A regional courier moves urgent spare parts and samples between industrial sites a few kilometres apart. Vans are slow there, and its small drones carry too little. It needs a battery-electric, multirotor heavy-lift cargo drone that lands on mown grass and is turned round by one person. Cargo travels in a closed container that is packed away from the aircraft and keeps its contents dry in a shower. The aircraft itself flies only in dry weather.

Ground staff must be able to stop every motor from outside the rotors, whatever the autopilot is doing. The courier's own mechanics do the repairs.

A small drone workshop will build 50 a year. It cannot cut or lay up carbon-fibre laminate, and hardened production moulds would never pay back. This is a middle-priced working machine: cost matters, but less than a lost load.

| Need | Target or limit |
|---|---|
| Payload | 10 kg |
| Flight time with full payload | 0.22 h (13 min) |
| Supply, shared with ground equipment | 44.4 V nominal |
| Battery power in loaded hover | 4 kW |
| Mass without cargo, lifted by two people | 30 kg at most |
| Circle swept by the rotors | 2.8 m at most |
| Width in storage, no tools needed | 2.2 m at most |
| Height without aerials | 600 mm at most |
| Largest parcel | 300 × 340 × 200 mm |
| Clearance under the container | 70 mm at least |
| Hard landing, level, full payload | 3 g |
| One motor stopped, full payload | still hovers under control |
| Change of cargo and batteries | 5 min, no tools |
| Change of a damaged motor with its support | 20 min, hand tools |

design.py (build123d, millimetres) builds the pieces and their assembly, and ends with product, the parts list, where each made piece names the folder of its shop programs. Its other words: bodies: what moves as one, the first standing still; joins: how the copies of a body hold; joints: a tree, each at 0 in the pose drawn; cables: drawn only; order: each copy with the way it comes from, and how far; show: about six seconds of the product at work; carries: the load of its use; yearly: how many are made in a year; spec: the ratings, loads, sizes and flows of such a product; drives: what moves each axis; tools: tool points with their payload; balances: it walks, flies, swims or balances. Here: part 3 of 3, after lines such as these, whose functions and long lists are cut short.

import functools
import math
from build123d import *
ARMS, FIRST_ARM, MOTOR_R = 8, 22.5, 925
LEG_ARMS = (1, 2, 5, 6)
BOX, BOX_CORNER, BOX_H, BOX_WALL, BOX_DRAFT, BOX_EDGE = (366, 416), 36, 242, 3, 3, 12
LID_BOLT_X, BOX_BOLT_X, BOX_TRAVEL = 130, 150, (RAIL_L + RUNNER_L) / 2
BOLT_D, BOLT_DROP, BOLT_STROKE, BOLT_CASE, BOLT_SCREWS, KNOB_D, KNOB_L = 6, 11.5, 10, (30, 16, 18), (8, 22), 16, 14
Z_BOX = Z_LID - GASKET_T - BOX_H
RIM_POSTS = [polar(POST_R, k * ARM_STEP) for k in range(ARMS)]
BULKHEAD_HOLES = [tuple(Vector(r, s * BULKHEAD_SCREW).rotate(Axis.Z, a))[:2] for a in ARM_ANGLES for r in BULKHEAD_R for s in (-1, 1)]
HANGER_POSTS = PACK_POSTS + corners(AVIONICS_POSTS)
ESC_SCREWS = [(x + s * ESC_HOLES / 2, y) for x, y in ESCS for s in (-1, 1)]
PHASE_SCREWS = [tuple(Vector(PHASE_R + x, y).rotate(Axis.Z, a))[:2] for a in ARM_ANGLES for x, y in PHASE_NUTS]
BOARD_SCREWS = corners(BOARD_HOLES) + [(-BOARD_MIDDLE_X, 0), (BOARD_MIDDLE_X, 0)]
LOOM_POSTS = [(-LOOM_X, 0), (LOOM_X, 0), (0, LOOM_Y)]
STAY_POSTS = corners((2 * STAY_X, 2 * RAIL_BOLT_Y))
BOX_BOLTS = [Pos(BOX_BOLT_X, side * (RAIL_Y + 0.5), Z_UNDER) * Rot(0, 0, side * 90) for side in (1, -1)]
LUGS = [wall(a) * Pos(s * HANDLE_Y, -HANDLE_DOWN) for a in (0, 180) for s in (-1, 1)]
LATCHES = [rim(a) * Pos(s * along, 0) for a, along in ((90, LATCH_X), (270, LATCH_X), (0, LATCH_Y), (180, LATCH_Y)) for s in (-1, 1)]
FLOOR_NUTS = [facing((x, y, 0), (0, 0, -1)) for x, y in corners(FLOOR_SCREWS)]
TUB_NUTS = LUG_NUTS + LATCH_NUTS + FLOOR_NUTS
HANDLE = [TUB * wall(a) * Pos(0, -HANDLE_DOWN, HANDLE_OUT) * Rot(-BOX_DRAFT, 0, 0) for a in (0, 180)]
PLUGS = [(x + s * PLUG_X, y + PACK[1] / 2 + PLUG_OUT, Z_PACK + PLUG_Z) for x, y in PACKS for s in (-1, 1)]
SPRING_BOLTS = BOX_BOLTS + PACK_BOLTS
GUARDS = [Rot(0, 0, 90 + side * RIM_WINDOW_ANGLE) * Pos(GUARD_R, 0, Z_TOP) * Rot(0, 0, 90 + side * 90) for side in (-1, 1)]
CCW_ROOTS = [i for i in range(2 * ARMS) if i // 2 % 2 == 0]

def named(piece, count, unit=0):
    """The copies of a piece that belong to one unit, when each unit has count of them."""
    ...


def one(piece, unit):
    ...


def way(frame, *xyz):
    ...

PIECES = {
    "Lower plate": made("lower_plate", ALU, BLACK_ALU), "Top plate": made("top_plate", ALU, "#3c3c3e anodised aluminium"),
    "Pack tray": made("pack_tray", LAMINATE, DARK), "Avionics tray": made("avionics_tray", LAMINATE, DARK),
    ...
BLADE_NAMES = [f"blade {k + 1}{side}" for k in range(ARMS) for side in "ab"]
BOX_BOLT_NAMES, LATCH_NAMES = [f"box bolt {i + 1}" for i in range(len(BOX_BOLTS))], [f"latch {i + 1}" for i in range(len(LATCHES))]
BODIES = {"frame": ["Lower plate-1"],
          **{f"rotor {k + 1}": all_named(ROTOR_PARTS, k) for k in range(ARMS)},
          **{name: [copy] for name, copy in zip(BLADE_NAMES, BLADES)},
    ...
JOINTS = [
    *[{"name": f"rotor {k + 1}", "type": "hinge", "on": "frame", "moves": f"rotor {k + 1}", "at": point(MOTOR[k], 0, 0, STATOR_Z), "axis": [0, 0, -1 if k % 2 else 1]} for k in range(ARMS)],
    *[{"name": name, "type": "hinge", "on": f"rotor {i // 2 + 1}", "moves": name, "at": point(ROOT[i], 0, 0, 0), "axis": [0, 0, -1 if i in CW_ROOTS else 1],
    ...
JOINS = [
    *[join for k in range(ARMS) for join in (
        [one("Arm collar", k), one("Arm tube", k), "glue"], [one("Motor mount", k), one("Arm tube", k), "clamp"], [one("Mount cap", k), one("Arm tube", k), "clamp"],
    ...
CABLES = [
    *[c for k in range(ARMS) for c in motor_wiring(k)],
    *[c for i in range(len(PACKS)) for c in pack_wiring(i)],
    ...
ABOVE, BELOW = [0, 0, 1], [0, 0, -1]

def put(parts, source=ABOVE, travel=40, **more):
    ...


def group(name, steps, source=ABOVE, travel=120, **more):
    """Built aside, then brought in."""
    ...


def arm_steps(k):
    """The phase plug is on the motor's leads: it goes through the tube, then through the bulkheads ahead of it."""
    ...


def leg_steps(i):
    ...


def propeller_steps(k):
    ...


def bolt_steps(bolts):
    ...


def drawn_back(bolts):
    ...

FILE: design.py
BOX_BOLT_NUMBERS, PACK_BOLT_NUMBERS = range(len(BOX_BOLTS)), range(len(BOX_BOLTS), len(SPRING_BOLTS))
FRAME_SCREWS = len(RIM_POSTS + STAY_POSTS + BULKHEAD_HOLES)
TRAY_SCREWS = named("Tray screw", 28)
DECK_STEPS = [{"put": ["Top plate-1"]}, put(named("Tray post", len(HANGER_POSTS)), BELOW), put(named("Top plate screw", FRAME_SCREWS + len(HANGER_POSTS))[FRAME_SCREWS:]), *bolt_steps(PACK_BOLT_NUMBERS),
              *group("avionics", [{"put": ["Avionics tray-1"]}, put(named("Damper", 4) + ["Throttle cut-off-1"]), put(TRAY_SCREWS[24:], BELOW), put("Autopilot plate-1"), put(named("Damper screw", 4)),
                                  put(["Autopilot-1", "Telemetry radio-1", "Receiver-1"]), put(named("Mast post", 4)), put(TRAY_SCREWS[20:24], BELOW)], BELOW),
              put(named("Pack tray", 4), BELOW), put(TRAY_SCREWS[:20], BELOW), put(named("Pack pad", 8), ABOVE, 20),
              put(named("Aerial socket", 2), BELOW), put(named("Aerial nut", 2)), *[put(one("Edge guard", i), way(guard, 0, 1, 0), 12) for i, guard in enumerate(GUARDS)]]
LID_STEPS = [{"put": ["Box lid-1"]}, put("Lid gasket-1", BELOW), put(named("Lid rail", 2)), put(named("Lid bolt", 4)), put(named("Lid washer", 4), BELOW), put(named("Rail nut", 4, 1), BELOW)]
TUB_STEPS = [{"put": ["Box tub-1"]}, *[put(one("Insert nut", i), way(place, 0, 0, -1), 35) for i, place in enumerate(TUB_NUTS)],
             put("Box floor-1", BELOW), put(named("Box screw", len(TUB_NUTS))[-len(FLOOR_NUTS):], BELOW),
             *[step for i in range(2) for out in [way(LUGS[2 * i], 0, 0, 1)] for step in (
                 put(named("Handle bracket", 2, i), out), put(named("Box screw", 4, i), out), put(one("Box handle", i), way(HANDLE[i], 0, -1, 0.4), 60),
                 *[put(one(piece, 2 * i + j), way(HANDLE[i], sign * s, 0, 0), 45) for j, s in enumerate((-1, 1)) for piece, sign in (("Handle bolt", 1), ("Handle nut", -1))])],
             *[step for i, latch in enumerate(LATCHES) for out in [way(latch, 0, 0, 1)] for step in (put([one("Latch base", i), one("Draw latch", i)], out), put(named("Box screw", 2, 4 + i), out))],
             *group("lid", LID_STEPS, aside={one("Draw latch", i): [20 * v for v in way(latch, 0, 0, 1)] for i, latch in enumerate(LATCHES)})]
ORDER = [
    {"put": ["Lower plate-1"]}, put(named("Bulkhead", 16) + named("Rim post", len(RIM_POSTS + STAY_POSTS))), put(named("Lower plate screw", 40), BELOW),
    put(named("Hub rail", 2), BELOW), put(named("Stay screw", 4) + named("Rail stop", 2) + named("Rail bolt", 2), BELOW), put(named("Stop bolt", 2), BELOW), put(named("Rail nut", 4)), *bolt_steps(BOX_BOLT_NUMBERS),
    put(named("Speed controller", 8) + named("Phase socket", 8) + ["Arming switch-1"]), put(named("Controller screw", len(ESC_SCREWS + PHASE_SCREWS)) + ["Switch nut-1"], BELOW),
    *group("board", [{"put": ["Power board-1"]}, put(named("Board spacer", len(BOARD_SCREWS)), BELOW), put(named("Board screw", len(BOARD_SCREWS)))]),
    put(named("Loom post", 3)), put(named("Post screw", len(BOARD_SCREWS + LOOM_POSTS)), BELOW), put(named("Cable clip", 3)), put("Cable clip-4"), put(named("Clip screw", 3)),  # the hub is wired here, while it is open
    *group("deck", DECK_STEPS), put(named("Top plate screw", FRAME_SCREWS)), put(named("Puck plate", 2)), put(named("Mast screw", 4)), put(named("Satellite puck", 2)),
    *[step for k in range(ARMS) for step in arm_steps(k)], *[step for i in range(len(LEG_ARMS)) for step in leg_steps(i)], *[step for k in range(ARMS) for step in propeller_steps(k)],
    *group("box", TUB_STEPS, [1, 0, 0], BOX_TRAVEL + 10, aside=drawn_back(BOX_BOLT_NUMBERS)),
    # the red and black plugs come crimped on the packs' leads, and go in with them
    put(named("Battery pack", 4), ABOVE, 100, aside=drawn_back(PACK_BOLT_NUMBERS)), *[put([one("Plus plug", i), one("Minus plug", i)]) for i in range(len(PLUGS))], put(named("Harness plug", 8), [0, 1, 0], 14),
]


def spin(turns):
    return {f"rotor {k + 1}": 360 * turns for k in range(ARMS)}


def fold(share):
    """Both blades of each rotor swing back along their arm."""
    return {name: share * 90 * (1 if (i % 2 == 0) == (i in CCW_ROOTS) else -1) for i, name in enumerate(BLADE_NAMES)}


def box_bolts(share):
    return {name: share * BOLT_STROKE for name in BOX_BOLT_NAMES}


product = {
    "name": "Heavy-lift cargo octocopter",
    "yearly": 50,
    "pieces": PIECES,
    "bodies": BODIES,
    "joins": JOINS,
    "joints": JOINTS,
    # direct drive, 0.071 N m an ampere, 30 A continuous: 3,030 rpm and 1.35 N m lift 44 N in loaded hover; the 38 A limit gives 2.7 N m, 4,300 rpm and 88 N, twice the weight
    "drives": [{"joint": f"rotor {k + 1}", "by": [one("Stator", k), one("Magnet ring", k)], "rated": 2.1, "peak": 2.7, "speed": 4300 * 6, "brake": False} for k in range(ARMS)],
    "tools": [{"on": "Box tub-1", "at": [0, 0, Z_BOX + BOX_WALL], "payload_kg": 10}],
    "carries": [{"on": ["Box tub-1"], "newtons": 100}],
    "balances": True,
    "cables": CABLES,
    "order": ORDER,
    "show": [{"move": {**fold(1), **box_bolts(1), "handle 1": 80}, "seconds": 0.7}, {"move": {"box": 0.6 * BOX_TRAVEL}, "seconds": 0.8}, {"move": {"box": 0}, "seconds": 0.8},
             {"move": {**fold(0), **box_bolts(0), "handle 1": 0}, "seconds": 0.7}, {"move": spin(1), "seconds": 1}, {"move": spin(7), "seconds": 2.2, "steady": True}],
    "spec": {"grams": 23000, "volts": 44.4, "watts": 4000, "run_hours": 0.22},
}
